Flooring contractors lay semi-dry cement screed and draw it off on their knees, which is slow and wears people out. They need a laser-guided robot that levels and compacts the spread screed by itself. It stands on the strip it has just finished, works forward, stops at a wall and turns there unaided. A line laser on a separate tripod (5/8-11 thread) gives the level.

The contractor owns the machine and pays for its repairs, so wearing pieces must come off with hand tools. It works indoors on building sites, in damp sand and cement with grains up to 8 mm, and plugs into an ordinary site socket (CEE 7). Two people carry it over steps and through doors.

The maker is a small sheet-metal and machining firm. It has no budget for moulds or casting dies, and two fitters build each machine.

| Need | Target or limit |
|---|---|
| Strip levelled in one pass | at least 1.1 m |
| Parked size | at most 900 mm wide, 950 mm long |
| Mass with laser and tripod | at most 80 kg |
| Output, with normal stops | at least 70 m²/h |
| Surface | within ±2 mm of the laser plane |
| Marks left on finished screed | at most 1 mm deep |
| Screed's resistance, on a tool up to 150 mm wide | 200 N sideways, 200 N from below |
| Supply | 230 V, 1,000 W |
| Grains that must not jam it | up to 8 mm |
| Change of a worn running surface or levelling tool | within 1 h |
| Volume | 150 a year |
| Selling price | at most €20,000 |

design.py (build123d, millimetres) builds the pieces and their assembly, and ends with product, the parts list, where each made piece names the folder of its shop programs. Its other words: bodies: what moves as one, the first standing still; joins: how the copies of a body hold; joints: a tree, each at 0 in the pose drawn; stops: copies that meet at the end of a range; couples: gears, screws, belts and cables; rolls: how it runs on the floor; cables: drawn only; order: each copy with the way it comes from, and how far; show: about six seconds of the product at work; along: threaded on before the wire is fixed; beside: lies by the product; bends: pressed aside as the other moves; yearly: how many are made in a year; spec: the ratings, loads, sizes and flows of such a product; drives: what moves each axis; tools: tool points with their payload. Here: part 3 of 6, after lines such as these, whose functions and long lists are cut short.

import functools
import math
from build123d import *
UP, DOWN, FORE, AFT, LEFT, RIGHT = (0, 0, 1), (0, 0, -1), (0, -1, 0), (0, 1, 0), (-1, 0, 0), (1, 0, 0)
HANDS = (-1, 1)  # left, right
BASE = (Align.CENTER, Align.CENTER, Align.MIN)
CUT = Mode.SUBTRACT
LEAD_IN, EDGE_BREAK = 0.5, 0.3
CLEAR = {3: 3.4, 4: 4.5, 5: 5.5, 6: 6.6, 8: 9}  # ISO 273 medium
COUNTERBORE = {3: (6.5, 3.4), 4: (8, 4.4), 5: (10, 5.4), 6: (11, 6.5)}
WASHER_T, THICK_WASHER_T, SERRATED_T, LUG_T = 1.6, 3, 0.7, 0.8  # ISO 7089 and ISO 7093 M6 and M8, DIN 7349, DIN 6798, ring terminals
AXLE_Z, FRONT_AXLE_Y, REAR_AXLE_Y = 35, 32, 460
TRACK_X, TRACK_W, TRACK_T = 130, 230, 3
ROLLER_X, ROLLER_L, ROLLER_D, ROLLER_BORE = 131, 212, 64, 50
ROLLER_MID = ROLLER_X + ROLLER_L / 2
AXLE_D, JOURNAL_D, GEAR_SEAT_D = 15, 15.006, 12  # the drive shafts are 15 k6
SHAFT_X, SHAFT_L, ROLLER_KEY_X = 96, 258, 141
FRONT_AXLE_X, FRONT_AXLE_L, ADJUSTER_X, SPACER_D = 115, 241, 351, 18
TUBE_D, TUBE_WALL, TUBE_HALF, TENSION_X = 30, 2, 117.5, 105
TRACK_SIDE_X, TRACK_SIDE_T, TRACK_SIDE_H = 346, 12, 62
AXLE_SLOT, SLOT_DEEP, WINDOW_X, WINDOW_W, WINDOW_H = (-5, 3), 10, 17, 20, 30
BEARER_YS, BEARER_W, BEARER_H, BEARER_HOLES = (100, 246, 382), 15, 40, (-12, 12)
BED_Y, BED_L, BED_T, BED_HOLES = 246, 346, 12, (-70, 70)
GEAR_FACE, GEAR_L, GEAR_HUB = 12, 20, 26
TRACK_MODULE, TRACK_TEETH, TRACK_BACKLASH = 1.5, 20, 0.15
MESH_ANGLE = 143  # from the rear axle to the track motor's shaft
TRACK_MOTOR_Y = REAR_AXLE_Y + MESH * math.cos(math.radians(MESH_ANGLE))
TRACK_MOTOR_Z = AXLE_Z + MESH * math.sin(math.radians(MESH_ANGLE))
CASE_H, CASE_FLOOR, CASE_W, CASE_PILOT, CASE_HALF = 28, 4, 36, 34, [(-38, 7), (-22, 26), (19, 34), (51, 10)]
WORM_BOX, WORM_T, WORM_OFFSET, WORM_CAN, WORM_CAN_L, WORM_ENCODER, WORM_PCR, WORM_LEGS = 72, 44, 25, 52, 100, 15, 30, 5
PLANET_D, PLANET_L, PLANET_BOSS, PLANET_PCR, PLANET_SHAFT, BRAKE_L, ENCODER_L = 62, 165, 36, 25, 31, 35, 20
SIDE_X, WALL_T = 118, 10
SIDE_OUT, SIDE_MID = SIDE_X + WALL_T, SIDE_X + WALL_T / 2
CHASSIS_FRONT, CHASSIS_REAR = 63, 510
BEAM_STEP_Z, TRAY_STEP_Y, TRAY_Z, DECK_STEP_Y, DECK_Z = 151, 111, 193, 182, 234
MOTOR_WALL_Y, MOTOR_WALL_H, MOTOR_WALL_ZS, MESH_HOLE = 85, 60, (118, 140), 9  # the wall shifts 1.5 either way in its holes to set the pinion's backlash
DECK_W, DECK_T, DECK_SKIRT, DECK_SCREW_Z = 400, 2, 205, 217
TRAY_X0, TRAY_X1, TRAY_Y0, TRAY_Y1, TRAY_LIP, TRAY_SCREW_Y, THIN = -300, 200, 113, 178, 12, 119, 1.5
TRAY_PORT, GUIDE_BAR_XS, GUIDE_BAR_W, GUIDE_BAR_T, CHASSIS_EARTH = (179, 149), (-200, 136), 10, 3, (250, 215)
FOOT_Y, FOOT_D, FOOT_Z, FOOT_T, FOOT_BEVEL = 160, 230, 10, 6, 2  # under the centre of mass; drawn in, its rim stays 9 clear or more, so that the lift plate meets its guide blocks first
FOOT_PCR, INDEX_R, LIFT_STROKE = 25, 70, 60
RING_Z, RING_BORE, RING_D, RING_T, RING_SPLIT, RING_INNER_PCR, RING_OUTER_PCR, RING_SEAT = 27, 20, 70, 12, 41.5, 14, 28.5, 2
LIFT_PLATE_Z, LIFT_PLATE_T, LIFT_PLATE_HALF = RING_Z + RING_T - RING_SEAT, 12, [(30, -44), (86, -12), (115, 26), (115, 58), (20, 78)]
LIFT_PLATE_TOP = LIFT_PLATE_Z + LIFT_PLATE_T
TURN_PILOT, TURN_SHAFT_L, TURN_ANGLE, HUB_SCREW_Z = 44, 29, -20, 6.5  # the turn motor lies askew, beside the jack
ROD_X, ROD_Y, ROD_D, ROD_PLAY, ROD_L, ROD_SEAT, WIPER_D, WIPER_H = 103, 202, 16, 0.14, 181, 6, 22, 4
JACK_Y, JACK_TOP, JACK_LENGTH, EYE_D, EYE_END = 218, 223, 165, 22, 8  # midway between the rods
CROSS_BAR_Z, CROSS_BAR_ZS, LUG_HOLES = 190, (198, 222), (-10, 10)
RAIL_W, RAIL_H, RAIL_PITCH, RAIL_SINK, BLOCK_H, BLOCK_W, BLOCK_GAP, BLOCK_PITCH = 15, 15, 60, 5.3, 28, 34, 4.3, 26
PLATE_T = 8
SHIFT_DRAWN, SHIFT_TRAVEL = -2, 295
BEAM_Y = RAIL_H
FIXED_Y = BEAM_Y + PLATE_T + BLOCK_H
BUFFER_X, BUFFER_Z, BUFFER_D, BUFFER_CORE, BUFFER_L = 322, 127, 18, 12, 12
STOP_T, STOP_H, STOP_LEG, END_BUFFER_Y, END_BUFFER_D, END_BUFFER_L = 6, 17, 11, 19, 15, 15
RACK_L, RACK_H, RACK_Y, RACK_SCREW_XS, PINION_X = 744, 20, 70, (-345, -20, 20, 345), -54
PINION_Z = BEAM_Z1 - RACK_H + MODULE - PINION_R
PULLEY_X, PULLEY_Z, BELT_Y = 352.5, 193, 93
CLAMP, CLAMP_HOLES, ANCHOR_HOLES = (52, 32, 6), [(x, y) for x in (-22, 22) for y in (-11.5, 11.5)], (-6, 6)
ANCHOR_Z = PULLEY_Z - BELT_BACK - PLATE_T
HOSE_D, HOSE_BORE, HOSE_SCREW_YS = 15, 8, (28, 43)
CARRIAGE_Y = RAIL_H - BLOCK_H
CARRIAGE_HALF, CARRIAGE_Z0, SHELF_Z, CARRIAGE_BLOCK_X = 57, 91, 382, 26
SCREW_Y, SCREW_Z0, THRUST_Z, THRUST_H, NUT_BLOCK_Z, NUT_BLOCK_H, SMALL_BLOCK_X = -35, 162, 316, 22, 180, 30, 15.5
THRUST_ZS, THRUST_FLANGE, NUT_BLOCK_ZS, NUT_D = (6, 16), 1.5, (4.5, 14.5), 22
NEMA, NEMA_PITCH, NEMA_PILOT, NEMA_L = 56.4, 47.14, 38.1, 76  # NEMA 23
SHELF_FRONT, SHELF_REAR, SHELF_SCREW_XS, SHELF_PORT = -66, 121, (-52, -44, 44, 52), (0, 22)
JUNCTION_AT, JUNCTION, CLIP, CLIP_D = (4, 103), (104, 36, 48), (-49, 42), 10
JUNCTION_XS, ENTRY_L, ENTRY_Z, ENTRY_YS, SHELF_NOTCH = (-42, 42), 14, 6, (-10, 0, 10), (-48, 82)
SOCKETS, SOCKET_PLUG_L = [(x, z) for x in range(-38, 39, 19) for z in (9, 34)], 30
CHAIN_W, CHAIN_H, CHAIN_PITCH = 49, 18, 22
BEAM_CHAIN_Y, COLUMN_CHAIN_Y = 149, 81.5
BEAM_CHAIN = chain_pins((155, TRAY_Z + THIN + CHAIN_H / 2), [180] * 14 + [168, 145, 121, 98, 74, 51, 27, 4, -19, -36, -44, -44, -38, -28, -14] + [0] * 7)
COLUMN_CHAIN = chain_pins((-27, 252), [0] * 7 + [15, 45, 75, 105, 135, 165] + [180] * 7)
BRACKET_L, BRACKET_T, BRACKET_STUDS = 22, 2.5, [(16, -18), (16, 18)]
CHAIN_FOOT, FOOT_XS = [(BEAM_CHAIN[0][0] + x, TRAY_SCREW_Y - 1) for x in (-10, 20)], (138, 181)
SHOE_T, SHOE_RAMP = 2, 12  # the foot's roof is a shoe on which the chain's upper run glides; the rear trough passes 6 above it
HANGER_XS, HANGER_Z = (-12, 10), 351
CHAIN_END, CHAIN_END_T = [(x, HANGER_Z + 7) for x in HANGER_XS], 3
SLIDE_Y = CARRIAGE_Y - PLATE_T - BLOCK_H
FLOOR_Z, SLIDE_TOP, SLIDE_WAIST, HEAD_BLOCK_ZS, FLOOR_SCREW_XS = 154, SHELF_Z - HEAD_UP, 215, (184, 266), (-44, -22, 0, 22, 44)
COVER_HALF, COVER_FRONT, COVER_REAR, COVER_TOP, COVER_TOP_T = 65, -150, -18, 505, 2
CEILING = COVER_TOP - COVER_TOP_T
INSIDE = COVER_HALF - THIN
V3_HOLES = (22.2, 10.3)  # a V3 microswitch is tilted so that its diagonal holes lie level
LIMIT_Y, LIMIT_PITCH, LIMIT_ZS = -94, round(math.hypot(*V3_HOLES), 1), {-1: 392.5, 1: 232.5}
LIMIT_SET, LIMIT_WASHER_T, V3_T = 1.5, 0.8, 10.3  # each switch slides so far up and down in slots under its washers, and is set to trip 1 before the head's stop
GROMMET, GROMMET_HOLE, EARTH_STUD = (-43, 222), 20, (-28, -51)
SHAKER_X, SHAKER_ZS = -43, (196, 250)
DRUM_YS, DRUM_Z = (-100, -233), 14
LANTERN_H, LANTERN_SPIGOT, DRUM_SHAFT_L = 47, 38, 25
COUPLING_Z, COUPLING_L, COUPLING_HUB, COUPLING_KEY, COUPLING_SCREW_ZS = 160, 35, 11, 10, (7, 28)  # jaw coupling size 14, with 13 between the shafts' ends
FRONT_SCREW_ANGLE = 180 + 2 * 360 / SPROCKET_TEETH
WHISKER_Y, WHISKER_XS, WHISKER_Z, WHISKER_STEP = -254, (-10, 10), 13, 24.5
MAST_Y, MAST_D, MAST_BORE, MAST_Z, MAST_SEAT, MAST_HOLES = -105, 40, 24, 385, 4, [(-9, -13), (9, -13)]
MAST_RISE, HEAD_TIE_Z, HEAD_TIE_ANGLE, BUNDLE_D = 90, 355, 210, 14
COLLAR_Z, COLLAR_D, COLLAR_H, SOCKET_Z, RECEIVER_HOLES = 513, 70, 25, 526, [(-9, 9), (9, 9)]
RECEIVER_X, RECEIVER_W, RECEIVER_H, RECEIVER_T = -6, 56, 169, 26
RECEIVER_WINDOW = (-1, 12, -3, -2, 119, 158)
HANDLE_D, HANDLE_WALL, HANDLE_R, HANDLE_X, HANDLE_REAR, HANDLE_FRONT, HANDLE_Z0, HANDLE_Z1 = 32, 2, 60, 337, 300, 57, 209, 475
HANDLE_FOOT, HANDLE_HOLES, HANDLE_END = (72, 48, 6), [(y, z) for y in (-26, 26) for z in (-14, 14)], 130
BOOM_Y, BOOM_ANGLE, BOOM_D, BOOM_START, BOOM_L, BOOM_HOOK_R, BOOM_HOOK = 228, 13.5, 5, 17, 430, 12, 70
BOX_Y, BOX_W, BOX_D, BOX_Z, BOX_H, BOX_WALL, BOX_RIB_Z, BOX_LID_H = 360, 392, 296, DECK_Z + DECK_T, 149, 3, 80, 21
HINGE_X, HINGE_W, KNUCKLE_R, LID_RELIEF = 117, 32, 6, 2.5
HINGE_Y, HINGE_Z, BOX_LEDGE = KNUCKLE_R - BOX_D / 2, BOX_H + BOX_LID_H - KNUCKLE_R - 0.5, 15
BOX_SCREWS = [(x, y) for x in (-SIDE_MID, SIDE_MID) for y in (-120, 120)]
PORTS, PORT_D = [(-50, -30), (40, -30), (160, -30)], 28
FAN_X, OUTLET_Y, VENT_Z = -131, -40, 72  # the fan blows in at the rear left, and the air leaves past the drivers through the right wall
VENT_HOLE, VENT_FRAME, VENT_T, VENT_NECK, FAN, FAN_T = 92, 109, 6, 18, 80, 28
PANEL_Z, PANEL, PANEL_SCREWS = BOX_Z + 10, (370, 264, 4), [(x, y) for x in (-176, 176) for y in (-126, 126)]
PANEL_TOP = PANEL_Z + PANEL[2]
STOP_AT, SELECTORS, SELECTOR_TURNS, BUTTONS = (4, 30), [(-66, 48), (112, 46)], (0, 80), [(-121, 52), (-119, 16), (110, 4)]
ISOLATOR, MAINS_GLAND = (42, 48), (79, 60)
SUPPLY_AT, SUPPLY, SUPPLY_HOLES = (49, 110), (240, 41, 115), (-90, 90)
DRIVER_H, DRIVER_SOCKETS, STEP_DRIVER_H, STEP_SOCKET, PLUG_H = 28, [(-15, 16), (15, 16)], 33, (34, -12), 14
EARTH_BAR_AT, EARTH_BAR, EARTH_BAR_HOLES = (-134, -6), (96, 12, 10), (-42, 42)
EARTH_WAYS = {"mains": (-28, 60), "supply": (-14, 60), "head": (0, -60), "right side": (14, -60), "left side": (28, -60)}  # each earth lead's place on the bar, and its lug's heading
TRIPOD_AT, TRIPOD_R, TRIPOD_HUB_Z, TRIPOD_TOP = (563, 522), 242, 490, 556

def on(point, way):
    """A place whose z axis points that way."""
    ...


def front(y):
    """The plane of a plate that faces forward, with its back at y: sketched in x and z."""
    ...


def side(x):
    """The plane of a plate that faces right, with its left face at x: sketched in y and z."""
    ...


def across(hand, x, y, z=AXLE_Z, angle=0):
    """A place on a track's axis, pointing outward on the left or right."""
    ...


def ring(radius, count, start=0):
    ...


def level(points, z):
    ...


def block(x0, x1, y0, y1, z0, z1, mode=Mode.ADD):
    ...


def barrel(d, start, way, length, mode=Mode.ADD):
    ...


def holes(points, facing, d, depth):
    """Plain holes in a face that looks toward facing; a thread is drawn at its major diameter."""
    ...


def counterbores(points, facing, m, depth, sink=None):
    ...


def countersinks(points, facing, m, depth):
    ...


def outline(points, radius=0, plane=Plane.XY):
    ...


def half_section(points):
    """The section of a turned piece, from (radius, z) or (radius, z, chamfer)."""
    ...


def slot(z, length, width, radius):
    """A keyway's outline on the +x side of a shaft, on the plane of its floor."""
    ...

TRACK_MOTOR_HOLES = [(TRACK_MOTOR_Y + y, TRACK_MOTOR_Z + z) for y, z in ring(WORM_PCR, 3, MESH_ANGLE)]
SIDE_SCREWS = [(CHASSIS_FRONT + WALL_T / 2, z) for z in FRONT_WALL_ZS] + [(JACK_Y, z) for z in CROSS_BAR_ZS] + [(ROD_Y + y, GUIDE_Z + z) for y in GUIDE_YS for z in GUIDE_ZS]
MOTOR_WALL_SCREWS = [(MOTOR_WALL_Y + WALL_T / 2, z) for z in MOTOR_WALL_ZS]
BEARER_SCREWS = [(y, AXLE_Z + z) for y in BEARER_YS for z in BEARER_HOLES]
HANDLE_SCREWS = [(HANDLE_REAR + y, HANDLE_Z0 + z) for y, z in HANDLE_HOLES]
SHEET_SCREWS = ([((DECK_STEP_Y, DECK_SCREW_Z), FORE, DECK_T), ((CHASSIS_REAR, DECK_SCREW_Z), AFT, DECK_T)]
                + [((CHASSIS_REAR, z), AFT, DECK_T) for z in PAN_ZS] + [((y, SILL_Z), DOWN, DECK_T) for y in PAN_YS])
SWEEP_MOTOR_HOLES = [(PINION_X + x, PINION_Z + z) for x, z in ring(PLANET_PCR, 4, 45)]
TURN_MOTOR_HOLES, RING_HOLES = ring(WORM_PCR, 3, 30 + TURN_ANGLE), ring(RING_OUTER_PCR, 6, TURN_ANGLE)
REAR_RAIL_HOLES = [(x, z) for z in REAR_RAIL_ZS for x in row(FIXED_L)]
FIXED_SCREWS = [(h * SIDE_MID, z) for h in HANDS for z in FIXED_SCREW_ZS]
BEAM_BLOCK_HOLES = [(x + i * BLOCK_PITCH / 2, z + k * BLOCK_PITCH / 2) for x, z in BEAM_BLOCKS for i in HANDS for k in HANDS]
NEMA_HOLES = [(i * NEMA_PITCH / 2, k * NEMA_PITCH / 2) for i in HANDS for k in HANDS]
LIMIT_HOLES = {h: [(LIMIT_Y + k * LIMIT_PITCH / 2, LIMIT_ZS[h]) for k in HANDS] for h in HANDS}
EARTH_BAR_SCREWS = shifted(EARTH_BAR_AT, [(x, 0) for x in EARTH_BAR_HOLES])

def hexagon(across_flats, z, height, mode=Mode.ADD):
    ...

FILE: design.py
def worm_holes(start, hand=1):
    return [(x, hand * y, 0) for x, y in ring(WORM_PCR, 3, start)]


def worm_motor(start, hand=1, pilot=0):
    """The case of a worm gear motor, standing on three tapped bosses at z = 0; the output points to +z."""
    legs, half, mid = WORM_LEGS, WORM_BOX / 2, -WORM_LEGS - WORM_T / 2
    with BuildPart() as case:
        with BuildSketch(Plane.XY.offset(-legs)):
            RectangleRounded(WORM_BOX, WORM_BOX, 14)
        extrude(amount=-WORM_T)
        barrel(WORM_CAN - 10, (-WORM_OFFSET, -hand * 24, mid), (0, hand, 0), half + 25)
        barrel(WORM_CAN, (-WORM_OFFSET, hand * half, mid), (0, hand, 0), WORM_CAN_L)
        barrel(38, (-WORM_OFFSET, hand * (half + WORM_CAN_L), mid), (0, hand, 0), WORM_ENCODER)  # Hall encoder
        for p in worm_holes(start, hand):
            barrel(10, p, DOWN, legs)
        if pilot:
            barrel(pilot, (0, 0, -legs), UP, legs + 3)
        holes(worm_holes(start, hand), UP, 5, 14)
        barrel(GEAR_SEAT_D + 0.1, (0, 0, -legs - 12), UP, 25, CUT)
    return case.part


def output_shaft(start, end, key=16, hub=GEAR_L, d=GEAR_SEAT_D):
    with BuildPart() as shaft:
        revolve(half_section([(0, start), (d / 2 - 0.01, start), (d / 2 - 0.01, end, LEAD_IN), (0, end)]), Axis.Z)
        if key:
            extrude(slot(end - hub / 2, key, 4, 3.5), 5, mode=CUT)
        else:
            block(d / 2 - 0.5, d, -d, d, end - 18, end, CUT)
    return shaft.part


PLANET_HOLES = level(ring(PLANET_PCR, 4, 45), 0)


def planetary_motor(braked=False):
    with BuildPart() as case:
        barrel(PLANET_BOSS - 0.04, (0, 0, 0), UP, 3)
        barrel(PLANET_D, (0, 0, 0), DOWN, 60)
        barrel(PLANET_D - 2, (0, 0, 0), DOWN, PLANET_L)
        if braked:
            barrel(56, (0, 0, 0), DOWN, PLANET_L + BRAKE_L)
            barrel(44, (0, 0, 0), DOWN, PLANET_L + BRAKE_L + ENCODER_L)
        holes(PLANET_HOLES, UP, 5, 13)
        barrel(GEAR_SEAT_D + 0.1, (0, 0, -12), UP, 15, CUT)
    return case.part


def stepper():
    with BuildPart() as case:
        with BuildSketch():
            RectangleRounded(NEMA, NEMA, 4)
        extrude(amount=NEMA_L)
        holes(level(NEMA_HOLES, NEMA_L), UP, 14, NEMA_L - 5)
        holes(level(NEMA_HOLES, 5), UP, 5, 5)
        barrel(NEMA_PILOT, (0, 0, 0), DOWN, 1.6)
        barrel(8.1, (0, 0, 12), DOWN, 14, CUT)
    return case.part


def coupling(d, length, lower, upper, screws):  # jaw type
    r, mid = d / 2, length / 2
    with BuildPart() as part:
        revolve(half_section([(lower / 2, 0), (r, 0, 0.5), (r, mid - 4), (r - 1, mid - 4), (r - 1, mid + 4), (r, mid + 4), (r, length, 0.5), (upper / 2, length), (upper / 2, mid), (lower / 2 + 0.5, mid),
                              (lower / 2 + 0.5, mid - 1), (lower / 2, mid - 1)]), Axis.Z)
        holes([(r, 0, z) for z in screws], RIGHT, 4, r)
    return part.part


def drum_coupling():  # jaw type, with keyed hubs and the spider between them
    low, high, bore = COUPLING_HUB, COUPLING_L - COUPLING_HUB, GEAR_SEAT_D / 2
    with BuildPart() as part:
        revolve(half_section([(bore, 0), (15, 0, 0.5), (15, low), (14.5, low), (14.5, high), (15, high), (15, COUPLING_L, 0.5), (bore, COUPLING_L), (bore, high - 0.5), (5, high - 0.5), (5, low + 0.5),
                              (bore, low + 0.5)]), Axis.Z)
        for z in (0, high):
            block(0, 7.8, -2, 2, z, z + COUPLING_HUB, CUT)  # keyway DIN 6885, 4 wide
        holes([(15, 0, z) for z in COUPLING_SCREW_ZS], RIGHT, 4, 15)
    return part.part


def lead_screw():  # Tr12 x 3, ends machined; its thread is left plain
    with BuildPart() as screw:
        revolve(half_section([(0, SCREW_Z0), (6, SCREW_Z0, 1), (6, THRUST_Z), (4, THRUST_Z), (4, THRUST_Z + 32, LEAD_IN), (3, THRUST_Z + 32), (3, THRUST_Z + 49, LEAD_IN), (0, THRUST_Z + 49)]), Axis.Z)
        block(2.5, 4, -4, 4, THRUST_Z + 36, THRUST_Z + 49, CUT)
    return screw.part


def lead_nut():
    with BuildPart() as part:
        with BuildSketch():
            RectangleRounded(40, 25, 8)
        extrude(amount=5)
        barrel(NUT_D - 0.04, (0, 0, 0), DOWN, 18)
        Hole(6.05)
        holes([(h * SMALL_BLOCK_X, 0, 5) for h in HANDS], UP, CLEAR[4], 5)
    return part.part


def slewing_ring(outer):
    split = RING_SPLIT / 2
    with BuildPart() as part:
        if outer:
            revolve(half_section([(split + 0.1, 0), (RING_D / 2, 0), (RING_D / 2, RING_T), (split + 0.1, RING_T), (split + 0.1, 9), (split + 3.1, 6), (split + 0.1, 3)]), Axis.Z)
            counterbores(level(ring(RING_OUTER_PCR, 6), 0), DOWN, 3, RING_T)
        else:
            revolve(half_section([(RING_BORE / 2, 0), (split, 0), (split, 3), (split + 3, 6), (split, 9), (split, RING_T), (RING_BORE / 2, RING_T)]), Axis.Z)
            holes(level(ring(RING_INNER_PCR, 6, 30), 0), DOWN, 3, RING_T)
    return part.part


def clevis(z, z0, z1, turn=0):
    with Locations(Rot(0, 0, turn)):
        block(-EYE_D, EYE_D, -WALL_T / 2 - 0.2, WALL_T / 2 + 0.2, z0, z1, CUT)
        barrel(6.2, (0, -EYE_D / 2 - 1, z), AFT, EYE_D + 2, CUT)


def jack_case():
    with BuildPart() as case:
        barrel(EYE_D, (0, 0, EYE_END), DOWN, 16 + EYE_END)
        clevis(0, -13, EYE_END)
        with BuildSketch(Plane.XY.offset(-46)):
            with Locations((0, 19)):
                SlotOverall(82, 44, rotation=90)
        extrude(amount=30)
        barrel(33, (0, 0, -46), DOWN, 94)
        barrel(38, (0, 38, -46), DOWN, 58)
        holes([(0, 0, -140)], DOWN, EYE_D + 0.1, 90)
    return case.part


def jack_rod():
    with BuildPart() as rod:
        barrel(EYE_D, (0, 0, -52), DOWN, JACK_LENGTH + EYE_END - 52)
        clevis(-JACK_LENGTH, -JACK_LENGTH - EYE_END, 13 - JACK_LENGTH, 90)
    return rod.part


@functools.cache
def proximity_sensor():  # M12 x 1, with its plug
    with BuildPart() as sensor:
        revolve(half_section([(0, 0), (6, 0, 0.5), (6, 58), (5.2, 58), (5.2, 64), (7, 64), (7, 78), (6, 80), (6, 92), (4, 104), (0, 104)]), Axis.Z)
    return sensor.part


def end_buffer(stud):
    with BuildPart() as buffer:
        revolve(half_section([(0, 0), (END_BUFFER_D / 2, 0), (END_BUFFER_D / 2, END_BUFFER_L, 1), (0, END_BUFFER_L)]), Axis.Z)
        if stud:
            barrel(4, (0, 0, 0), DOWN, STOP_T + 4)
        else:
            holes([(0, 0, 0)], DOWN, 4, 5)
    return buffer.part


def bumper(hand):
    x = hand * HOSE_D / 2
    with BuildPart() as hose:
        with BuildLine():
            stem = Line((x, 96, 0), (x, 22, 0))
            TangentArc(stem @ 1, (x + hand * 12, -50, -11), tangent=FORE)
        with BuildSketch(Plane(stem @ 0, z_dir=FORE)):
            Circle(HOSE_D / 2)
            Circle(HOSE_BORE / 2, mode=CUT)
        sweep()
        holes([(2 * x, y, 0) for y in HOSE_SCREW_YS], (hand, 0, 0), 7.2, HOSE_D - 3)
        holes([(2 * x, y, 0) for y in HOSE_SCREW_YS], (hand, 0, 0), CLEAR[3], HOSE_D)
    return hose.part


def chain_link(inner):
    half = CHAIN_W / 2 - inner
    with BuildPart() as link:
        with BuildSketch():
            SlotCenterToCenter(CHAIN_PITCH, CHAIN_H - 0.6 * inner)
            with GridLocations(CHAIN_PITCH, 0, 2, 1):
                Circle(3 - inner, mode=CUT)
        extrude(amount=half, both=True)
        Box(2 * CHAIN_PITCH, CHAIN_H, 2 * half - 6, mode=CUT)
        with GridLocations(0, CHAIN_H - 4, 1, 2):  # cross bars
            Box(10, 2, 2 * half - 6)
    return link.part


def drag_chain(pins, first):  # its hinged links are drawn as one piece
    links = [Location(((a[0] + b[0]) / 2, (a[1] + b[1]) / 2), math.degrees(math.atan2(b[1] - a[1], b[0] - a[0]))) for a, b in zip(pins, pins[1:])]
    shapes = [chain_link(0), chain_link(1)]
    with BuildPart() as chain:
        add([at * shapes[k % 2] for k, at in enumerate(links, first)], clean=False)
    return chain.part


def chain_bracket():  # its two pivots snap into an inner link
    inside, r = CHAIN_W / 2 - 0.9, CHAIN_H / 2
    with BuildPart() as bracket:
        block(r + 1, BRACKET_L, -inside, inside, -r, BRACKET_T - r)
        for hand in HANDS:
            block(0, BRACKET_L, hand * inside, hand * (inside + 2), -r, r)
            barrel(CHAIN_H, (0, hand * inside, 0), (0, hand, 0), 2)
            barrel(3.8, (0, hand * inside, 0), (0, -hand, 0), 0.8)
        holes(level(BRACKET_STUDS, -r), DOWN, CLEAR[3], BRACKET_T)
    return bracket.part


def chain_ears(x, y, z, reach, low):
    """Two ears that flank an outer link, under a bridge; the pivot pins in their holes are left off"""
    inside, r = CHAIN_W / 2 + 0.3, CHAIN_H / 2
    block(x - math.copysign(r, reach), x + reach, y - inside - BRACKET_T, y + inside + BRACKET_T, low, z + r + BRACKET_T)
    block(x - 40, x + 40, y - inside, y + inside, low, z + r + 0.3, CUT)
    barrel(6, (x, y - CHAIN_W, z), AFT, 2 * CHAIN_W, CUT)


def chain_foot():  # its two ears flank an outer link; the pivot pins in their holes are left off
    (x, z), (x0, x1), y, floor = BEAM_CHAIN[0], FOOT_XS, BEAM_CHAIN_Y, TRAY_Z + THIN
    inside, roof, flange = CHAIN_W / 2 + 0.3, z + CHAIN_H / 2 + 0.3, floor + GUIDE_BAR_T
    nose = x - CHAIN_PITCH / 2
    profile = [(nose, flange), (x1, flange), (x1, roof + 0.5), (x1 - SHOE_RAMP, roof + SHOE_T), (nose + SHOE_RAMP, roof + SHOE_T), (nose, roof + 0.5)]
    with BuildPart() as bracket:
        extrude(outline(profile, plane=Plane.XZ.offset(-y)), inside + BRACKET_T, both=True)
        block(x0, x1, y - inside, y + inside, floor, roof, CUT)
        barrel(6, (x, y - CHAIN_W, z), AFT, 2 * CHAIN_W, CUT)
        block(x0, x1, TRAY_SCREW_Y - GUIDE_BAR_W / 2, y - inside, floor, flange)
        countersinks(level(CHAIN_FOOT, flange), UP, 3, GUIDE_BAR_T)
    return bracket.part


def chain_end():
    x, z = COLUMN_CHAIN[-1][0] - 2 * SHIFT_DRAWN, COLUMN_CHAIN[-1][1]
    roof, right = z + CHAIN_H / 2 + 0.3, HANGER_XS[1] + 8
    with BuildPart() as bracket:
        chain_ears(x, COLUMN_CHAIN_Y, z, -12, z - CHAIN_H / 2)
        block(x - 12, right, COLUMN_CHAIN_Y, SHELF_REAR, roof, roof + CHAIN_END_T)
        block(HANGER_XS[0] - 8, right, SHELF_REAR - CHAIN_END_T, SHELF_REAR, roof, HANGER_Z + 15)
        holes([(x, SHELF_REAR, z) for x, z in CHAIN_END], AFT, CLEAR[4], CHAIN_END_T)
    return bracket.part


def limit_switch():
    """Lying against the wall at x = 0, with its lever above."""
    with BuildPart() as switch:
        block(0, V3_T, -13.9, 13.9, -7.95, 7.95)
        holes([(0, k * V3_HOLES[0] / 2, k * V3_HOLES[1] / 2) for k in HANDS], LEFT, 3.1, V3_T)
    return switch.part


def limit_lever():  # its tip stands free 17.5 above the lower hole, and trips the switch at 15.2 +-1.2
    with BuildPart() as lever:
        extrude(outline([(11.6, 7.95), (12, 7.95), (12, 9.5), (-14, 12.35), (-14, 11.95), (11.6, 9.15)], plane=Plane.YZ.offset(3)), 4.3, dir=RIGHT)
    return lever.part


def shaker():
    half = (SHAKER_ZS[1] - SHAKER_ZS[0]) / 2
    with BuildPart() as motor:
        block(-12, 12, -half - 6, half + 6, 0, 4)
        barrel(28, (0, -20, 17), AFT, 40)
        holes([(0, h * half, 4) for h in HANDS], UP, CLEAR[4], 4)
    return motor.part


def whisker_switch():  # EN 50047 body; its crowned lid ends in a round tongue between the two mounting screws
    with BuildPart() as body:
        block(-15, 15, -8, 49, 0, WHISKER_STEP)
        with BuildSketch(Plane.XZ.offset(-49)):
            with BuildLine():
                Polyline((15.5, 27), (15.5, 18), (-15.5, 18), (-15.5, 27))
                ThreePointArc((-15.5, 27), (0, 30), (15.5, 27))
            make_face()
        extrude(amount=44, dir=FORE)
        with BuildSketch(Plane.XY.offset(WHISKER_STEP)):
            with Locations((0, 2)):
                SlotOverall(18, 10, rotation=90)
        extrude(amount=5)
        holes([(x, 0, WHISKER_STEP) for x in WHISKER_XS], UP, 4.3, WHISKER_STEP)
        holes([(0, -2, 29.5)], UP, 5, 0.5)
        barrel(22, (0, -8, WHISKER_Z), FORE, 1.5)
        with Locations(on((0, -9.5, WHISKER_Z), FORE)):  # the ticks of its head
            with PolarLocations(9.5, 24):
                Box(2, 0.6, 0.8, mode=CUT)
    return body.part


def whisker():
    with BuildPart() as feeler:
        revolve(half_section([(0, 15), (3, 15), (3, 40, 1), (1, 40), (1, 54), (0, 54)]), Axis.Z)
    return feeler.part


def whisker_boot():
    with BuildPart() as boot:
        revolve(half_section([(0, 0), (8, 0), (8, 5), (6, 6), (6, 15, 1), (0, 15)]), Axis.Z)
    return boot.part


def whisker_lid_screw():
    with BuildPart() as head:
        revolve(half_section([(0, 0), (2.5, 0), (2.5, 1.6), (1.5, 2.4), (0, 2.4)]), Axis.Z)
        block(-1.5, 1.5, -0.3, 0.3, 1.2, 2.4, CUT)
        block(-0.3, 0.3, -1.5, 1.5, 1.2, 2.4, CUT)
    return head.part


def gland(thread=0):
    with BuildPart() as part:
        hexagon(21, 0, 5)
        revolve(half_section([(0, 5), (10.5, 5), (10.5, 21, 3), (0, 21)]), Axis.Z)
        if thread:
            barrel(thread, (0, 0, 0), DOWN, 9)
        Hole(4.2 if thread else 3.2)
    return part.part


def grommet(hole, wall, bore, steps=1, lip=2):
    r = hole / 2
    cone = [p for k in range(steps) for p in ((r + 5 - 2.4 * k, lip * k), (r + 4.4 - 2.4 * k, lip * (k + 1)))]
    with BuildPart() as part:
        revolve(half_section([(bore / 2, -wall - 2), (r + 2, -wall - 2), (r + 2, -wall), (r, -wall), (r, 0), *cone, (bore / 2, lip * steps)]), Axis.Z)
    return part.part


def port_seal(leads):  # it is slit to each hole, so that leads go in with their plugs on; the slits are left off
    with BuildPart() as seal:
        add(grommet(PORT_D, BOX_WALL + DECK_T, 0))
        for x, y, d in leads:
            holes([(x, y, 2)], UP, d, 10)
    return seal.part


def vent(fan=False):
    """A louvred frame whose neck snaps into the wall with four catches; the filter mat and the fan's blades are left off"""
    half, wall, louvre = VENT_HOLE / 2 - 0.2, 1.5, 9.5
    catch = [(half, -BOX_WALL), (half + 0.8, -BOX_WALL), (half, -BOX_WALL - 4)]
    with BuildPart() as unit:
        with BuildSketch():
            RectangleRounded(VENT_FRAME, VENT_FRAME, 3)
        extrude(amount=VENT_T)
        chamfer(unit.edges().group_by(Axis.Z)[-1], 2)
        block(-half, half, -half, half, -VENT_NECK, 0)
        block(wall - half, half - wall, wall - half, half - wall, wall * fan - VENT_NECK, VENT_T - 2, CUT)
        with GridLocations(0, louvre, 1, 9):
            Box(2 * half - 8, 6, VENT_T, align=BASE, mode=CUT)
        for turn in range(0, 360, 90):
            extrude(outline(catch, plane=Plane.XZ.rotated((0, 0, turn))), 8, both=True)
        if fan:
            back = -VENT_NECK - FAN_T
            block(-FAN / 2, FAN / 2, -FAN / 2, FAN / 2, back, -VENT_NECK)
            barrel(FAN - 3, (0, 0, back), UP, FAN_T + wall, CUT)
            barrel(32, (0, 0, back), UP, FAN_T - 4)
            with GridLocations(0, louvre, 1, 8):  # its guard
                with Locations((0, 0, back)):
                    Box(FAN, 1.5, 1.5, align=BASE)
    return unit.part


def receiver_lens():
    with BuildPart() as lens:
        with BuildSketch(Plane.XZ.offset(8)):
            with Locations((2, 11)):
                SlotOverall(23, 8)
        extrude(amount=-2.5)
    return lens.part


def receiver_case():
    x0, x1, h, lens = -RECEIVER_W / 2, RECEIVER_W / 2, RECEIVER_H, receiver_lens()
    with BuildPart() as case:
        block(x0, x1, -3, 12, 0, h)
        fillet(case.edges().filter_by(Axis.Y).group_by(Axis.Z)[-1], 4)
        with BuildSketch(Plane.XZ.offset(3)):  # the battery bulge, with its arched shoulder
            with BuildLine():
                Polyline((x1, 84), (x1, 0), (x0, 0), (x0, 84))
                ThreePointArc((x0, 84), (0, 98), (x1, 84))
            make_face()
        with BuildSketch(Plane.XZ.offset(8)):
            with BuildLine():
                Polyline((x1 - 2, 70), (x1 - 2, 0), (x0 + 2, 0), (x0 + 2, 70))
                ThreePointArc((x0 + 2, 70), (0, 80), (x1 - 2, 70))
            make_face()
        loft()
        block(x0 + 6, x1 - 5, -3, -2, 103, 163, CUT)
        with BuildSketch(Plane.XZ.offset(3)):  # the frame of the upright vial
            with Locations((x0 + 7, 56)):
                RectangleRounded(10, 23, 2)
        extrude(amount=6)
        with BuildSketch(Plane.XZ.offset(9)):
            with Locations((x0 + 7, 56)):
                SlotOverall(17, 6, rotation=90)
        extrude(amount=-3.5, mode=CUT)
        add(lens, mode=CUT)
        for z, half in ((85, 2.5), (89, 4), (93, 5.5)):
            block(-half, half, -9, -3.2, z, z + 1, CUT)
        block(-7, 8, -3, 4, h - 4, h, CUT)
        block(x0, x0 + 0.8, 1, 3, 84, h - 9, CUT)  # a groove for the staff clamp
        for x in (x0, x1):  # the marking notches, level with the window's middle
            barrel(3, (x, -3, sum(RECEIVER_WINDOW[4:]) / 2), AFT, 15, CUT)
        holes([(x - RECEIVER_X, y, 0) for x, y in RECEIVER_HOLES], DOWN, 3, 10)
    return case.part

def receiver_back():
    x0, x1 = -RECEIVER_W / 2, RECEIVER_W / 2
    with BuildPart() as back:
        block(x0, x1, 12, RECEIVER_T - 3, 0, RECEIVER_H)
        fillet(back.edges().filter_by(Axis.Y).group_by(Axis.Z)[-1], 4)
        for z in range(36, 72, 7):
            block(x0, x0 + 1.2, 12, RECEIVER_T, z, z + 3, CUT)
    return back.part


def receiver_keypad():
    with BuildPart() as keypad:
        block(6 - RECEIVER_W / 2, RECEIVER_W / 2 - 5, -3, -2, 103, 163)
        block(*RECEIVER_WINDOW, CUT)
        holes([(-16, -3, z) for z in (118, 122.5, 128, 139, 150)] + [(-11.5, -3, 118)], FORE, 3.5, 0.6)
        for x in (-10.5, 0.5, 11.5):
            barrel(9.5, (x, -3, 111), FORE, 0.8)
    return keypad.part


def receiver_window():
    with BuildPart() as window:
        block(*RECEIVER_WINDOW)
    return window.part


def collar_socket():
    with BuildPart() as socket:
        barrel(12, (0, 0, 0), DOWN, 8)
        hexagon(14, 0, 4)
        revolve(half_section([(0, 4), (6, 4), (6, 7), (7.3, 7), (7.3, 19, 0.6), (0, 19)]), Axis.Z)
        block(-3, 3, -3, 3, 14, 19, CUT)
    return socket.part


def angled_plug():
    with BuildPart() as plug:
        barrel(13, (19, 0, 0), RIGHT, 13)
        block(14, 19, -3, 3, -3, 3)  # the keyed insert
        barrel(11, (26, 0, 0), UP, 20)
        barrel(8, (26, 0, 0), UP, 29)
    return plug.part


VENTS = [Location(Plane((FAN_X, BOX_D / 2, VENT_Z), x_dir=LEFT, z_dir=AFT)), Location(Plane((BOX_W / 2, OUTLET_Y, VENT_Z), x_dir=AFT, z_dir=RIGHT))]


def control_box():
    x, y, w = BOX_W / 2, BOX_D / 2, BOX_WALL
    with BuildPart() as box:
        with BuildSketch():
            RectangleRounded(BOX_W, BOX_D, 9)
        extrude(amount=BOX_H)
        chamfer(box.edges().group_by(Axis.Z)[-1], 1)
        with BuildSketch(Plane.XY.offset(BOX_RIB_Z - 3)):
            RectangleRounded(BOX_W + 8, BOX_D + 8, 12)
        extrude(amount=7)
        chamfer(box.edges().filter_by(lambda e: abs(e.center().Z - BOX_RIB_Z - 4) < 0.01 and (abs(e.center().X) > x + 0.1 or abs(e.center().Y) > y + 0.1)), 3)
        with BuildSketch(Plane.XY.offset(w)):
            RectangleRounded(BOX_W - 2 * w, BOX_D - 2 * w, 6)
        extrude(amount=BOX_H, mode=CUT)
        block(w - x, x - w, w - y, BOX_LEDGE - y, BOX_H - w, BOX_H)  # the lid seals here, behind its hinges
        block(45 - x, x - 45, -y, 1.5 - y, 0, 2.5, CUT)  # the front edge is relieved between the corners' feet
        for hand in HANDS:
            block(hand * HINGE_X - HINGE_W / 2, hand * HINGE_X + HINGE_W / 2, -y, HINGE_Y + KNUCKLE_R, BOX_H - 8, HINGE_Z)
            barrel(2 * KNUCKLE_R, (hand * (HINGE_X - HINGE_W / 2), HINGE_Y, HINGE_Z), (hand, 0, 0), HINGE_W)
            barrel(4, (hand * (HINGE_X - HINGE_W), HINGE_Y, HINGE_Z), (hand, 0, 0), 2 * HINGE_W, CUT)
            block(hand * HINGE_X - 8, hand * HINGE_X + 8, y - 11, y - 1, BOX_H - 20, BOX_H - 4)
            holes([(hand * HINGE_X, y, BOX_H - 12)], AFT, 4, 10)
        for p in PANEL_SCREWS:
            barrel(12, (*p, w), UP, PANEL_Z - BOX_Z - w)
        holes(level(PANEL_SCREWS, PANEL_Z - BOX_Z), UP, 4, 8.5)
        holes(level(BOX_SCREWS, 0), DOWN, CLEAR[5], w)
        holes(level(PORTS, 0), DOWN, PORT_D, w)
        holes([(-x, *ISOLATOR)], LEFT, 22.3, w)
        holes([(x, *MAINS_GLAND)], RIGHT, 16.2, w)
        with Locations(*VENTS):
            Box(VENT_HOLE, VENT_HOLE, 2 * w, mode=CUT)
            Box(VENT_FRAME + 1, VENT_FRAME + 1, VENT_T, align=BASE, mode=CUT)  # the rib is cut away under each frame
    return box.part


def box_lid():
    x, y, w, h = BOX_W / 2, BOX_D / 2, BOX_WALL, BOX_LID_H
    with BuildPart() as lid:
        with BuildSketch():
            RectangleRounded(BOX_W, BOX_D, 9)
        extrude(amount=h)
        fillet(lid.edges().group_by(Axis.Z)[-1], 2.5)
        chamfer(lid.edges().group_by(Axis.Z)[0], 1)
        with BuildSketch():
            with Locations((0, (BOX_LEDGE - w) / 2)):
                RectangleRounded(BOX_W - 2 * w, BOX_D - w - BOX_LEDGE, 6)
        extrude(amount=h - w, mode=CUT)
        block(-x, x, -y, HINGE_Y, 0, LID_RELIEF, CUT)  # the front edge swings clear of the rim
        for hand in HANDS:
            block(hand * HINGE_X - HINGE_W / 2 - 0.6, hand * HINGE_X + HINGE_W / 2 + 0.6, -y, HINGE_Y + KNUCKLE_R + 0.6, 0, h, CUT)
            holes([(hand * x, HINGE_Y, HINGE_Z - BOX_H)], (hand, 0, 0), 4.2, x - HINGE_X + 26)
            block(hand * HINGE_X - 12, hand * HINGE_X + 12, y, y + 3, -20, 14)  # latch
            holes([(hand * HINGE_X, y + 3, -12)], AFT, CLEAR[4], 3)
        holes(level([STOP_AT, *SELECTORS, *BUTTONS], h), UP, 22.3, w)  # IEC 60947-5-1
    return lid.part


def operator(profile, wing=0):
    """What stands on the panel, with its 22 mm stem."""
    with BuildPart() as head:
        revolve(half_section([(0, -16), (11, -16), (11, 0), *profile]), Axis.Z)
        if wing:
            extrude(outline([(-16, 11), (16, 11), (14.5, wing), (-14.5, wing)], 1, Plane.XZ), 5, both=True)
    return head.part


def knob(profile, bar=0):
    with BuildPart() as part:
        revolve(half_section(profile), Axis.Z)
        if bar:
            block(-18, 18, -6, 6, profile[-1][1], profile[-1][1] + bar)
    return part.part


def isolator_plate():
    with BuildPart() as plate:
        with BuildSketch():
            RectangleRounded(48, 48, 3)
        extrude(amount=7)
        barrel(44, (0, 0, 0), UP, 24)
        barrel(22, (0, 0, 0), DOWN, 16)
        holes([(0, 0, 24)], UP, 40, 4)
        with PolarLocations(21.5, 4, 45):  # slots for padlocks
            with Locations((0, 0, 16)):
                Box(3, 4, 10, mode=CUT)
    return plate.part


@functools.cache
def contact_block(width=30):
    with BuildPart() as part:
        barrel(29, (0, 0, 0), DOWN, 8)
        block(-width / 2, width / 2, -20, 20, -46, -8)
        holes([(0, 0, 0)], UP, 22, 15)
    return part.part


def plug_body(z):
    """The outline of the keyed part of a driver's plug, at the height z."""
    return outline([(-9, -5), (9, -5), (9, 2), (6, 5), (-9, 5)], plane=Plane.XY.offset(z))


def module(size, foot, screws, d, sockets=()):
    """A cased unit on a foot that is screwed down; its terminals run along the front, and its motors' sockets lie on top."""
    with BuildPart() as unit:
        Box(*foot, 3, align=BASE)
        Box(*size, align=BASE)
        block(2 - size[0] / 2, size[0] / 2 - 2, -size[1] / 2, 9 - size[1] / 2, size[2] - 6, size[2], CUT)
        holes(level(screws, 3), UP, d, 3)
        for x, y in sockets:
            extrude(Pos(x, y) * plug_body(size[2]), 8, dir=DOWN, mode=CUT)
    return unit.part


@functools.cache
def driver_plug():
    with BuildPart() as plug:
        extrude(plug_body(0), 7.5, dir=DOWN)
        block(-10, 10, -6, 6, 0, PLUG_H)
    return plug.part


def supply():
    length, width, height = SUPPLY
    with BuildPart() as unit:
        Box(*SUPPLY, align=BASE)
        block(-length / 2, 16.5 - length / 2, -width / 2, 0, 6, height - 6, CUT)  # the terminal row
        holes([(70, -width / 2, height / 2)], FORE, 56, 2)
        holes([(x, 0, 0) for x in SUPPLY_HOLES], DOWN, 4, 7)
    return unit.part


def din_section(play):
    waist = 16.9 if play else 13.5  # a unit's catches reach 0.6 under the rail's edges
    half = [(waist, -play), (waist, 6.5 - play), (17.5 + play, 6.5 - play), (17.5 + play, 7.5)]
    half += [] if play else [(12.5, 7.5), (12.5, 1)]
    return outline(half + [(-y, z) for y, z in reversed(half)], plane=Plane.YZ)


def din_rail():  # EN 60715, 35 x 7.5
    with BuildPart() as rail:
        extrude(din_section(0), 43, both=True)
        holes([(h * 38, 0, 1) for h in HANDS], UP, CLEAR[4], 1)
    return rail.part


def din_module(width, height):
    with BuildPart() as unit:
        block(-width / 2, width / 2, -42, 42, 3, height - 22)
        block(-width / 2, width / 2, -22, 22, 10, height)
        extrude(din_section(0.02), width, both=True, mode=CUT)
    return unit.part


def junction_box():
    """A sealing cable entry at its left end takes the chain's three leads from below, and ten keyed sockets in front serve the carriage and the head."""
    length, depth, height = JUNCTION
    with BuildPart() as box:
        Box(*JUNCTION, align=BASE)
        block(-length / 2 - ENTRY_L, -length / 2, -depth / 2, depth / 2, ENTRY_Z, height - ENTRY_Z)
        holes([(x, -depth / 2, z) for x, z in SOCKETS], FORE, 9, 8)
        for x, z in SOCKETS:  # the key in each socket
            block(x - 0.7, x + 0.7, -depth / 2, 8 - depth / 2, z + 3.3, z + 5)
        holes([(x, 0, 0) for x in JUNCTION_XS], DOWN, 4, 10)
    return box.part


@functools.cache
def socket_plug():  # M12, IEC 61076-2
    with BuildPart() as plug:
        revolve(half_section([(0, -7.5), (4.5, -7.5), (4.5, 0), (7, 0), (7, 11), (6, 12), (6, 22), (4.5, SOCKET_PLUG_L), (0, SOCKET_PLUG_L)]), Axis.Z)
        block(-0.8, 0.8, 3.2, 5, -7.5, 0, CUT)
    return plug.part


def p_clip():
    with BuildPart() as clip:
        block(-7, 15, -7, 7, 0, 1.5)
        barrel(CLIP_D + 3, (15, -7, CLIP_D / 2 + 1.5), AFT, 14)
        barrel(CLIP_D, (15, -7, CLIP_D / 2 + 1.5), AFT, 14, CUT)
        holes([(0, 0, 1.5)], UP, CLEAR[6], 1.5)
    return clip.part


PLUG_AT, LEAD_OFF = BOOM_START + BOOM_L - 22, (BOOM_D + 8) / 2 + 0.1


def mains_plug():  # CEE 7/7, angled, on the end of its lead
    lean = Vector(0.92, -0.39, 0)
    with BuildPart() as plug:
        barrel(8, (0, 0, 0), RIGHT, 52)
        knee = Vector(50, 0, 0)
        barrel(10, knee, lean, 30)
        for k in range(5):
            barrel(13 + 0.8 * k, knee + lean * (6 + 5 * k), lean, 3)
        barrel(18, knee + lean * 30, lean, 34)
        way = Vector(-0.35, -0.6, -0.72).normalized()
        top = knee + lean * 50 + Vector(0, -6, 0)
        barrel(36, top, way, 24)
        sideways = way.cross(Vector(0.7, -0.7, 0)).normalized()
        for hand in HANDS:
            barrel(4.8, top + way * 23 + sideways * 9.5 * hand, way, 20)
            barrel(5, top + way * 8 + way.cross(sideways) * 18 * hand, way, 16, CUT)  # the side earth contacts
        barrel(5.5, top + way * 10 + way.cross(sideways) * 10, way, 14, CUT)  # the earth socket
    return plug.part


def cable_tie(d, second=0):
    with BuildPart() as tie:
        with BuildSketch():
            Circle(d / 2 + 1)
            with Locations((0, d / 2 + 2.5)):
                Rectangle(5, 4)
            if second:
                with Locations(((d + second) / 2 + 0.1, 0)):
                    Circle(second / 2 + 1)
                    Circle(second / 2, mode=CUT)
            Circle(d / 2, mode=CUT)
        extrude(amount=1.7, both=True)
    return tie.part


def tripod_legs():
    """The top of each leg and the way to its foot."""
    for (x0, y0), (x1, y1) in zip(ring(42, 3, 30), ring(TRIPOD_R, 3, 30)):
        top, foot = Vector(x0, y0, TRIPOD_HUB_Z), Vector(x1, y1, 14)
        yield top, (foot - top).normalized(), (foot - top).length


def tripod_tubes():
    with BuildPart() as tubes:
        barrel(28, (0, 0, 160), UP, 285)
        for top, way, length in tripod_legs():
            barrel(25, top + way * 58, way, length - 163)
            hub, lock = Vector(top.X, top.Y, 0).normalized() * 18.5 + Vector(0, 0, 132), top + way * (length - 112)
            with Locations(Location(Plane(hub, x_dir=(-top.Y, top.X, 0), z_dir=lock - hub))):
                Box(16, 4, (lock - hub).length, align=BASE)
        barrel(40, (0, 0, 110), UP, 50, CUT)
    return tubes.part


def tripod_fittings():
    with BuildPart() as fittings:
        revolve(half_section([(0, 445), (17, 445), (17, 468), (30, 470), (30, 504, 3), (24, 504), (24, 512, 2), (17, 512), (17, TRIPOD_TOP), (8, TRIPOD_TOP), (8, TRIPOD_TOP + 8), (0, TRIPOD_TOP + 8)]), Axis.Z)
        revolve(half_section([(0, 110), (20, 110, 4), (20, 141), (16, 143), (20, 145), (20, 160, 2), (0, 160)]), Axis.Z)
        with PolarLocations(21, 12):  # the grips of the braces' lock ring
            with Locations((0, 0, 153)):
                Cylinder(2.5, 16, mode=CUT)
        barrel(12, (0, 0, 484), (-0.6, -0.8, 0), 52)
        barrel(7, (-36, -28, 478), (16, -12, 12), 23)  # the wings of the column's lock screw
        barrel(16, (-24, -12, 496), UP, 14)  # the round level
        for top, way, length in tripod_legs():
            sideways = Vector(-top.Y, top.X, 0).normalized()
            barrel(42, top - sideways * 19 + way * 4, sideways, 38)
            barrel(31, top, way, 58)
            for k in (105, 68):  # two flip locks
                barrel(35, top + way * (length - k), way, 35)
                barrel(16, top + way * (length - k + 3) + sideways * 15, way, 29)
            barrel(16, top + way * (length - 105), way, 105)
            with Locations(top + way * length):
                Sphere(14)
    return fittings.part


def line_laser():
    with BuildPart() as laser:
        revolve(half_section([(8, 0), (48, 0, 3), (48, 22), (42.5, 22), (42.5, 24.5), (44, 24.5), (44, 78), (46, 82), (46, 136), (38, 147), (0, 147), (0, 10), (8, 10)]), Axis.Z)
        with PolarLocations(44, 4, 10):
            with Locations((0, 0, 96)):
                Box(24, 9, 55, align=BASE, mode=CUT)
        block(-20, 20, -50, -34, 64, 76, CUT)
        holes([(h * 24, -40, 66) for h in HANDS], FORE, 3.5, 6)  # the window's screws
        barrel(5, (-26, -31, 32), (-26, -31, 0), 6, CUT)  # the charging socket
        for x, y in ring(56, 3, 40):
            barrel(18, (x, y, 5), UP, 16)
            barrel(16, (0, 0, 13), (x, y, 0), 56)
        barrel(22, (-36, 4, 48), LEFT, 24)
        block(-60, -52, 3, 5, 57, 59, CUT)  # the switch knob's mark
        barrel(10, (40, -22, 14), (0.8, -0.6, 0), 26)
        barrel(12, (-42, 26, 92), (42, -26, 0), 99)  # the strap's studs
        with BuildSketch(Plane.XZ.offset(18)):  # the strap
            with BuildLine():
                outer, inner = ThreePointArc((30, 101), (56, 64), (30, 29)), ThreePointArc((30, 98), (53.5, 64), (30, 32))
                for end in (0, 1):
                    Line(outer @ end, inner @ end)
            make_face()
        extrude(amount=12, dir=FORE)
        holes([(0, 0, 0)], DOWN, 16, 10)  # 5/8-11
    return laser.part


def laser_feet():
    with BuildPart() as feet:
        for x, y in ring(56, 3, 40):
            barrel(10, (x, y, 5), DOWN, 30)
            with Locations(on((x, y, -25), DOWN)):
                Cone(5, 1, 16, align=BASE)
    return feet.part


# ---- Where the copies sit: left before right, rear drum before front drum

BEAM, COLUMN, BOX = Pos(SHIFT_DRAWN, 0, 0), Pos(2 * SHIFT_DRAWN, 0, 0), Pos(0, BOX_Y, BOX_Z)
TURNTABLE, MAST = Pos(0, FOOT_Y, 0), Pos(2 * SHIFT_DRAWN, MAST_Y, 0)
UPRIGHT = Rot(0, 0, 90)
SLOPE = math.radians(BOOM_ANGLE)
BOOM = Location(Plane((HANDLE_X, BOOM_Y, HANDLE_Z1), x_dir=(-math.cos(SLOPE), 0, math.sin(SLOPE)), z_dir=AFT))
SWEEP_MOTOR = Pos(PINION_X, 0, PINION_Z) * front(MOTOR_WALL_Y + WALL_T)
TURN_MOTOR = TURNTABLE * Rot(0, 0, TURN_ANGLE) * Location(Plane((0, 0, LIFT_PLATE_TOP), x_dir=LEFT, z_dir=DOWN))
TURN_SHAFT = TURNTABLE * Location(Plane((0, 0, LIFT_PLATE_TOP), x_dir=RIGHT, z_dir=DOWN))
STEPPER = COLUMN * Pos(0, SCREW_Y, SHELF_Z + PLATE_T)
LEAD_SCREW, JACK = COLUMN * Pos(0, SCREW_Y, 0), Pos(0, JACK_Y, JACK_TOP)
WHISKER = COLUMN * Pos(0, WHISKER_Y, FLOOR_Z)
RECEIVER = MAST * Pos(RECEIVER_X, 0, COLLAR_Z + COLLAR_H)
SPINDLES = [COLUMN * Pos(0, y, 0) * Rot(0, 0, angle) for y, angle in zip(DRUM_YS, (180, FRONT_SCREW_ANGLE))]
DRUM_MOTOR = SPINDLES[0] * Pos(0, 0, FLOOR_Z + PLATE_T + LANTERN_H) * Rot(180, 0, 0)
SCREW_COUPLING, DRUM_COUPLING = LEAD_SCREW * Pos(0, 0, SHELF_Z - 30) * Rot(0, 0, -90), SPINDLES[0] * Pos(0, 0, COUPLING_Z)
CARTRIDGES = [COLUMN * Pos(0, y, 0) for y in DRUM_YS]
LID_TOP = BOX * Pos(0, 0, BOX_H + BOX_LID_H)
ISOLATOR_AT = BOX * on((-BOX_W / 2, *ISOLATOR), LEFT)
TRIPOD = Pos(*TRIPOD_AT, 0)
ROLLER_END, TRACK_SIDE_OUT, BEAM_BACK, CARRIAGE_FACE = ROLLER_X + ROLLER_L, TRACK_SIDE_X + TRACK_SIDE_T, BEAM_Y + PLATE_T, CARRIAGE_Y - PLATE_T
SLIDE_FACE, SHELF_TOP, NUT_Z = SLIDE_Y - PLATE_T, SHELF_Z + PLATE_T, NUT_BLOCK_Z + NUT_BLOCK_H
SINK = {m: depth for m, (_, depth) in COUNTERBORE.items()}
# the axles' gears, the track motors' gears, and the sweep's pinion; a tooth faces a gap
GEARS = ([across(h, SHAFT_X, REAR_AXLE_Y, angle=MESH_ANGLE) for h in HANDS] + [across(h, SHAFT_X, TRACK_MOTOR_Y, TRACK_MOTOR_Z, MESH_ANGLE + 180 + 180 / TRACK_TEETH) for h in HANDS]
         + [SWEEP_MOTOR * Pos(0, 0, PLANET_SHAFT - GEAR_L) * UPRIGHT])
TRACK_SHAFT_L = SHAFT_X + GEAR_L - SIDE_X + CASE_H
STOP_STEM = BEAM * Pos(0, BEAM_BACK, BUFFER_Z) * side(0)
EARTH_POINTS = [Location(Plane((h * SIDE_X, *CHASSIS_EARTH), x_dir=AFT, z_dir=(-h, 0, 0))) for h in HANDS]
EARTH_TERMINALS = [Pos(EARTH_BAR_AT[0] + x, BOX_Y + EARTH_BAR_AT[1], PANEL_TOP + EARTH_BAR[2]) * Rot(0, 0, heading) for x, heading in EARTH_WAYS.values()]
EARTH_BAR_FEET = [on((x, BOX_Y + y, PANEL_Z), DOWN) for x, y in EARTH_BAR_SCREWS]
STUD_POINT = COLUMN * Location(Plane((*EARTH_STUD, CEILING), x_dir=LEFT, z_dir=DOWN))
LIMITS = [COLUMN * Pos(h * INSIDE, LIMIT_Y, LIMIT_ZS[h]) * turn for h, turn in zip(HANDS, (Rot(180, 0, 0), Rot(0, 0, 180)))]
LIMIT_POINTS = [COLUMN * on((h * COVER_HALF, y, z), (h, 0, 0)) for h in HANDS for y, z in LIMIT_HOLES[h]]
HEAD_TIE = CARTRIDGES[0] * Pos(0, 0, HEAD_TIE_Z) * Rot(0, 0, HEAD_TIE_ANGLE)
TURN_CAN = TURN_MOTOR * Location(Plane((-WORM_OFFSET, WORM_BOX / 2 + WORM_CAN_L, -WORM_LEGS - WORM_T / 2), x_dir=DOWN, z_dir=AFT))  # at the end of the turn motor's can: x points up, z along the can
TURN_TIE = TURN_CAN * Pos(0, 0, -16)


def facing(way, points, frame=Location()):
    return [frame * on(p, way) for p in points]


def upright(points, y):
    """Points of a plate that faces forward, at the depth y."""
    return [(x, y, z) for x, z in points]


def sideways(x, points, frame=Location(), inward=False):
    """The same places on the left and on the right."""
    return [frame * on((h * x, y, z), (-h if inward else h, 0, 0)) for h in HANDS for y, z in points]


def on_panel(points, z=PANEL_TOP):
    return [Pos(x, BOX_Y + y, z) for x, y in points]


def on_lid(points):
    return [LID_TOP * Pos(x, y, 0) for x, y in points]


CAP, FLAT, BUTTON, PAN, SET, HEX = "ISO4762", "ISO10642", "ISO7380", "ISO7045", "ISO4026", "ISO4017"
# Screws in metal go in with medium threadlocker, unless they have a lock nut or carry the earth: earth, handle and sheet screws go dry into bare threads
SCREWS = {  # standard, thread, length, places
    "Side screw": (FLAT, 6, 25, sideways(SIDE_OUT, SIDE_SCREWS)),
    "Motor wall screw": (CAP, 6, 25, sideways(SIDE_OUT + THICK_WASHER_T, MOTOR_WALL_SCREWS)),
    "Sheet screw": (BUTTON, 5, 12, [on((h * SIDE_MID, y + t * way[1], z + t * way[2]), way) for (y, z), way, t in SHEET_SCREWS for h in HANDS]),
    "Tray screw": (FLAT, 4, 12, facing(UP, [(h * SIDE_MID, TRAY_SCREW_Y, TRAY_Z + THIN + GUIDE_BAR_T) for h in HANDS])),
    "Handle screw": (CAP, 6, 16, sideways(SIDE_OUT + HANDLE_FOOT[2] + SERRATED_T, HANDLE_SCREWS)),
    "Bearer screw": (CAP, 6, 25, sideways(SIDE_X, BEARER_SCREWS, inward=True)),
    "Bed screw": (FLAT, 5, 20, facing(DOWN, [(h * ROLLER_MID + x, y, TRACK_T) for h in HANDS for x in BED_HOLES for y in BEARER_YS])),
    "Track side screw": (FLAT, 6, 25, sideways(TRACK_SIDE_OUT, BEARER_SCREWS)),
    "Adjuster": (HEX, 5, 30, facing(AFT, [(h * ADJUSTER_X, FRONT_AXLE_Y + WINDOW_X + WINDOW_W / 2 - 3.5, AXLE_Z) for h in HANDS])),
    "Tension screw": (CAP, 8, 55, facing(FORE, [(h * TENSION_X, CHASSIS_FRONT - 55, AXLE_Z) for h in HANDS])),
    "Track motor screw": (FLAT, 5, 50, sideways(SIDE_OUT, TRACK_MOTOR_HOLES)),
    "Gear set screw": (SET, 4, 6, [at * on((GEAR_HUB / 2 + 0.5, 0, 4), RIGHT) for at in GEARS]),
    "Foot screw": (FLAT, 5, 16, facing(DOWN, level(ring(FOOT_PCR, 4, 45), FOOT_Z), TURNTABLE)),
    "Index mark": (BUTTON, 5, 6, facing(UP, level(ring(INDEX_R, 4), FOOT_Z + FOOT_T), TURNTABLE)),
    "Hub screw": (CAP, 3, 16, facing(DOWN, level(ring(RING_INNER_PCR, 6, 30), FOOT_Z + FOOT_T + SINK[3]), TURNTABLE)),
    "Hub set screw": (SET, 4, 8, facing(LEFT, [(-GEAR_SEAT_D / 2 - 7.99, FOOT_Y, FOOT_Z + FOOT_T + HUB_SCREW_Z)])),
    "Slewing ring screw": (CAP, 3, 16, facing(DOWN, level(RING_HOLES, RING_Z + SINK[3]), TURNTABLE)),
    "Turn motor screw": (CAP, 5, 16, facing(DOWN, level(TURN_MOTOR_HOLES, LIFT_PLATE_Z + RING_SEAT + SINK[5]), TURNTABLE)),
    "Rod screw": (CAP, 8, 20, facing(DOWN, [(h * ROD_X, ROD_Y, LIFT_PLATE_Z) for h in HANDS])),
    "Lug screw": (CAP, 5, 25, facing(DOWN, [(0, JACK_Y + y, LIFT_PLATE_Z) for y in LUG_HOLES])),
    "Jack bolt": (CAP, 6, 30, [JACK * on((0, -EYE_D / 2, 0), FORE), JACK * on((-EYE_D / 2, 0, -JACK_LENGTH), LEFT)]),
    "Sweep motor screw": (CAP, 5, 20, facing(FORE, upright(SWEEP_MOTOR_HOLES, MOTOR_WALL_Y))),
    "Fixed plate screw": (CAP, 6, 20, facing(FORE, upright(FIXED_SCREWS, FIXED_Y + SINK[6]))),
    "Rear rail screw": (CAP, 4, 20, facing(FORE, upright(REAR_RAIL_HOLES, FIXED_Y - RAIL_H + RAIL_SINK))),
    "Buffer screw": (CAP, 6, 20, facing(FORE, [(h * BUFFER_X, FIXED_Y - BUFFER_L, BUFFER_Z) for h in HANDS])),
    "Anchor screw": (FLAT, 4, 16, facing(UP, [(x, MOTOR_WALL_Y + WALL_T / 2, ANCHOR_Z + PLATE_T) for x in ANCHOR_HOLES])),
    "Lower clamp screw": (CAP, 4, 12, facing(UP, level(CLAMP_HOLES, ANCHOR_Z + PLATE_T + 1 + CLAMP[2]), Pos(0, BELT_Y, 0))),
    "Beam block screw": (CAP, 4, 8, facing(FORE, upright(BEAM_BLOCK_HOLES, BEAM_Y + SINK[4]), BEAM)),
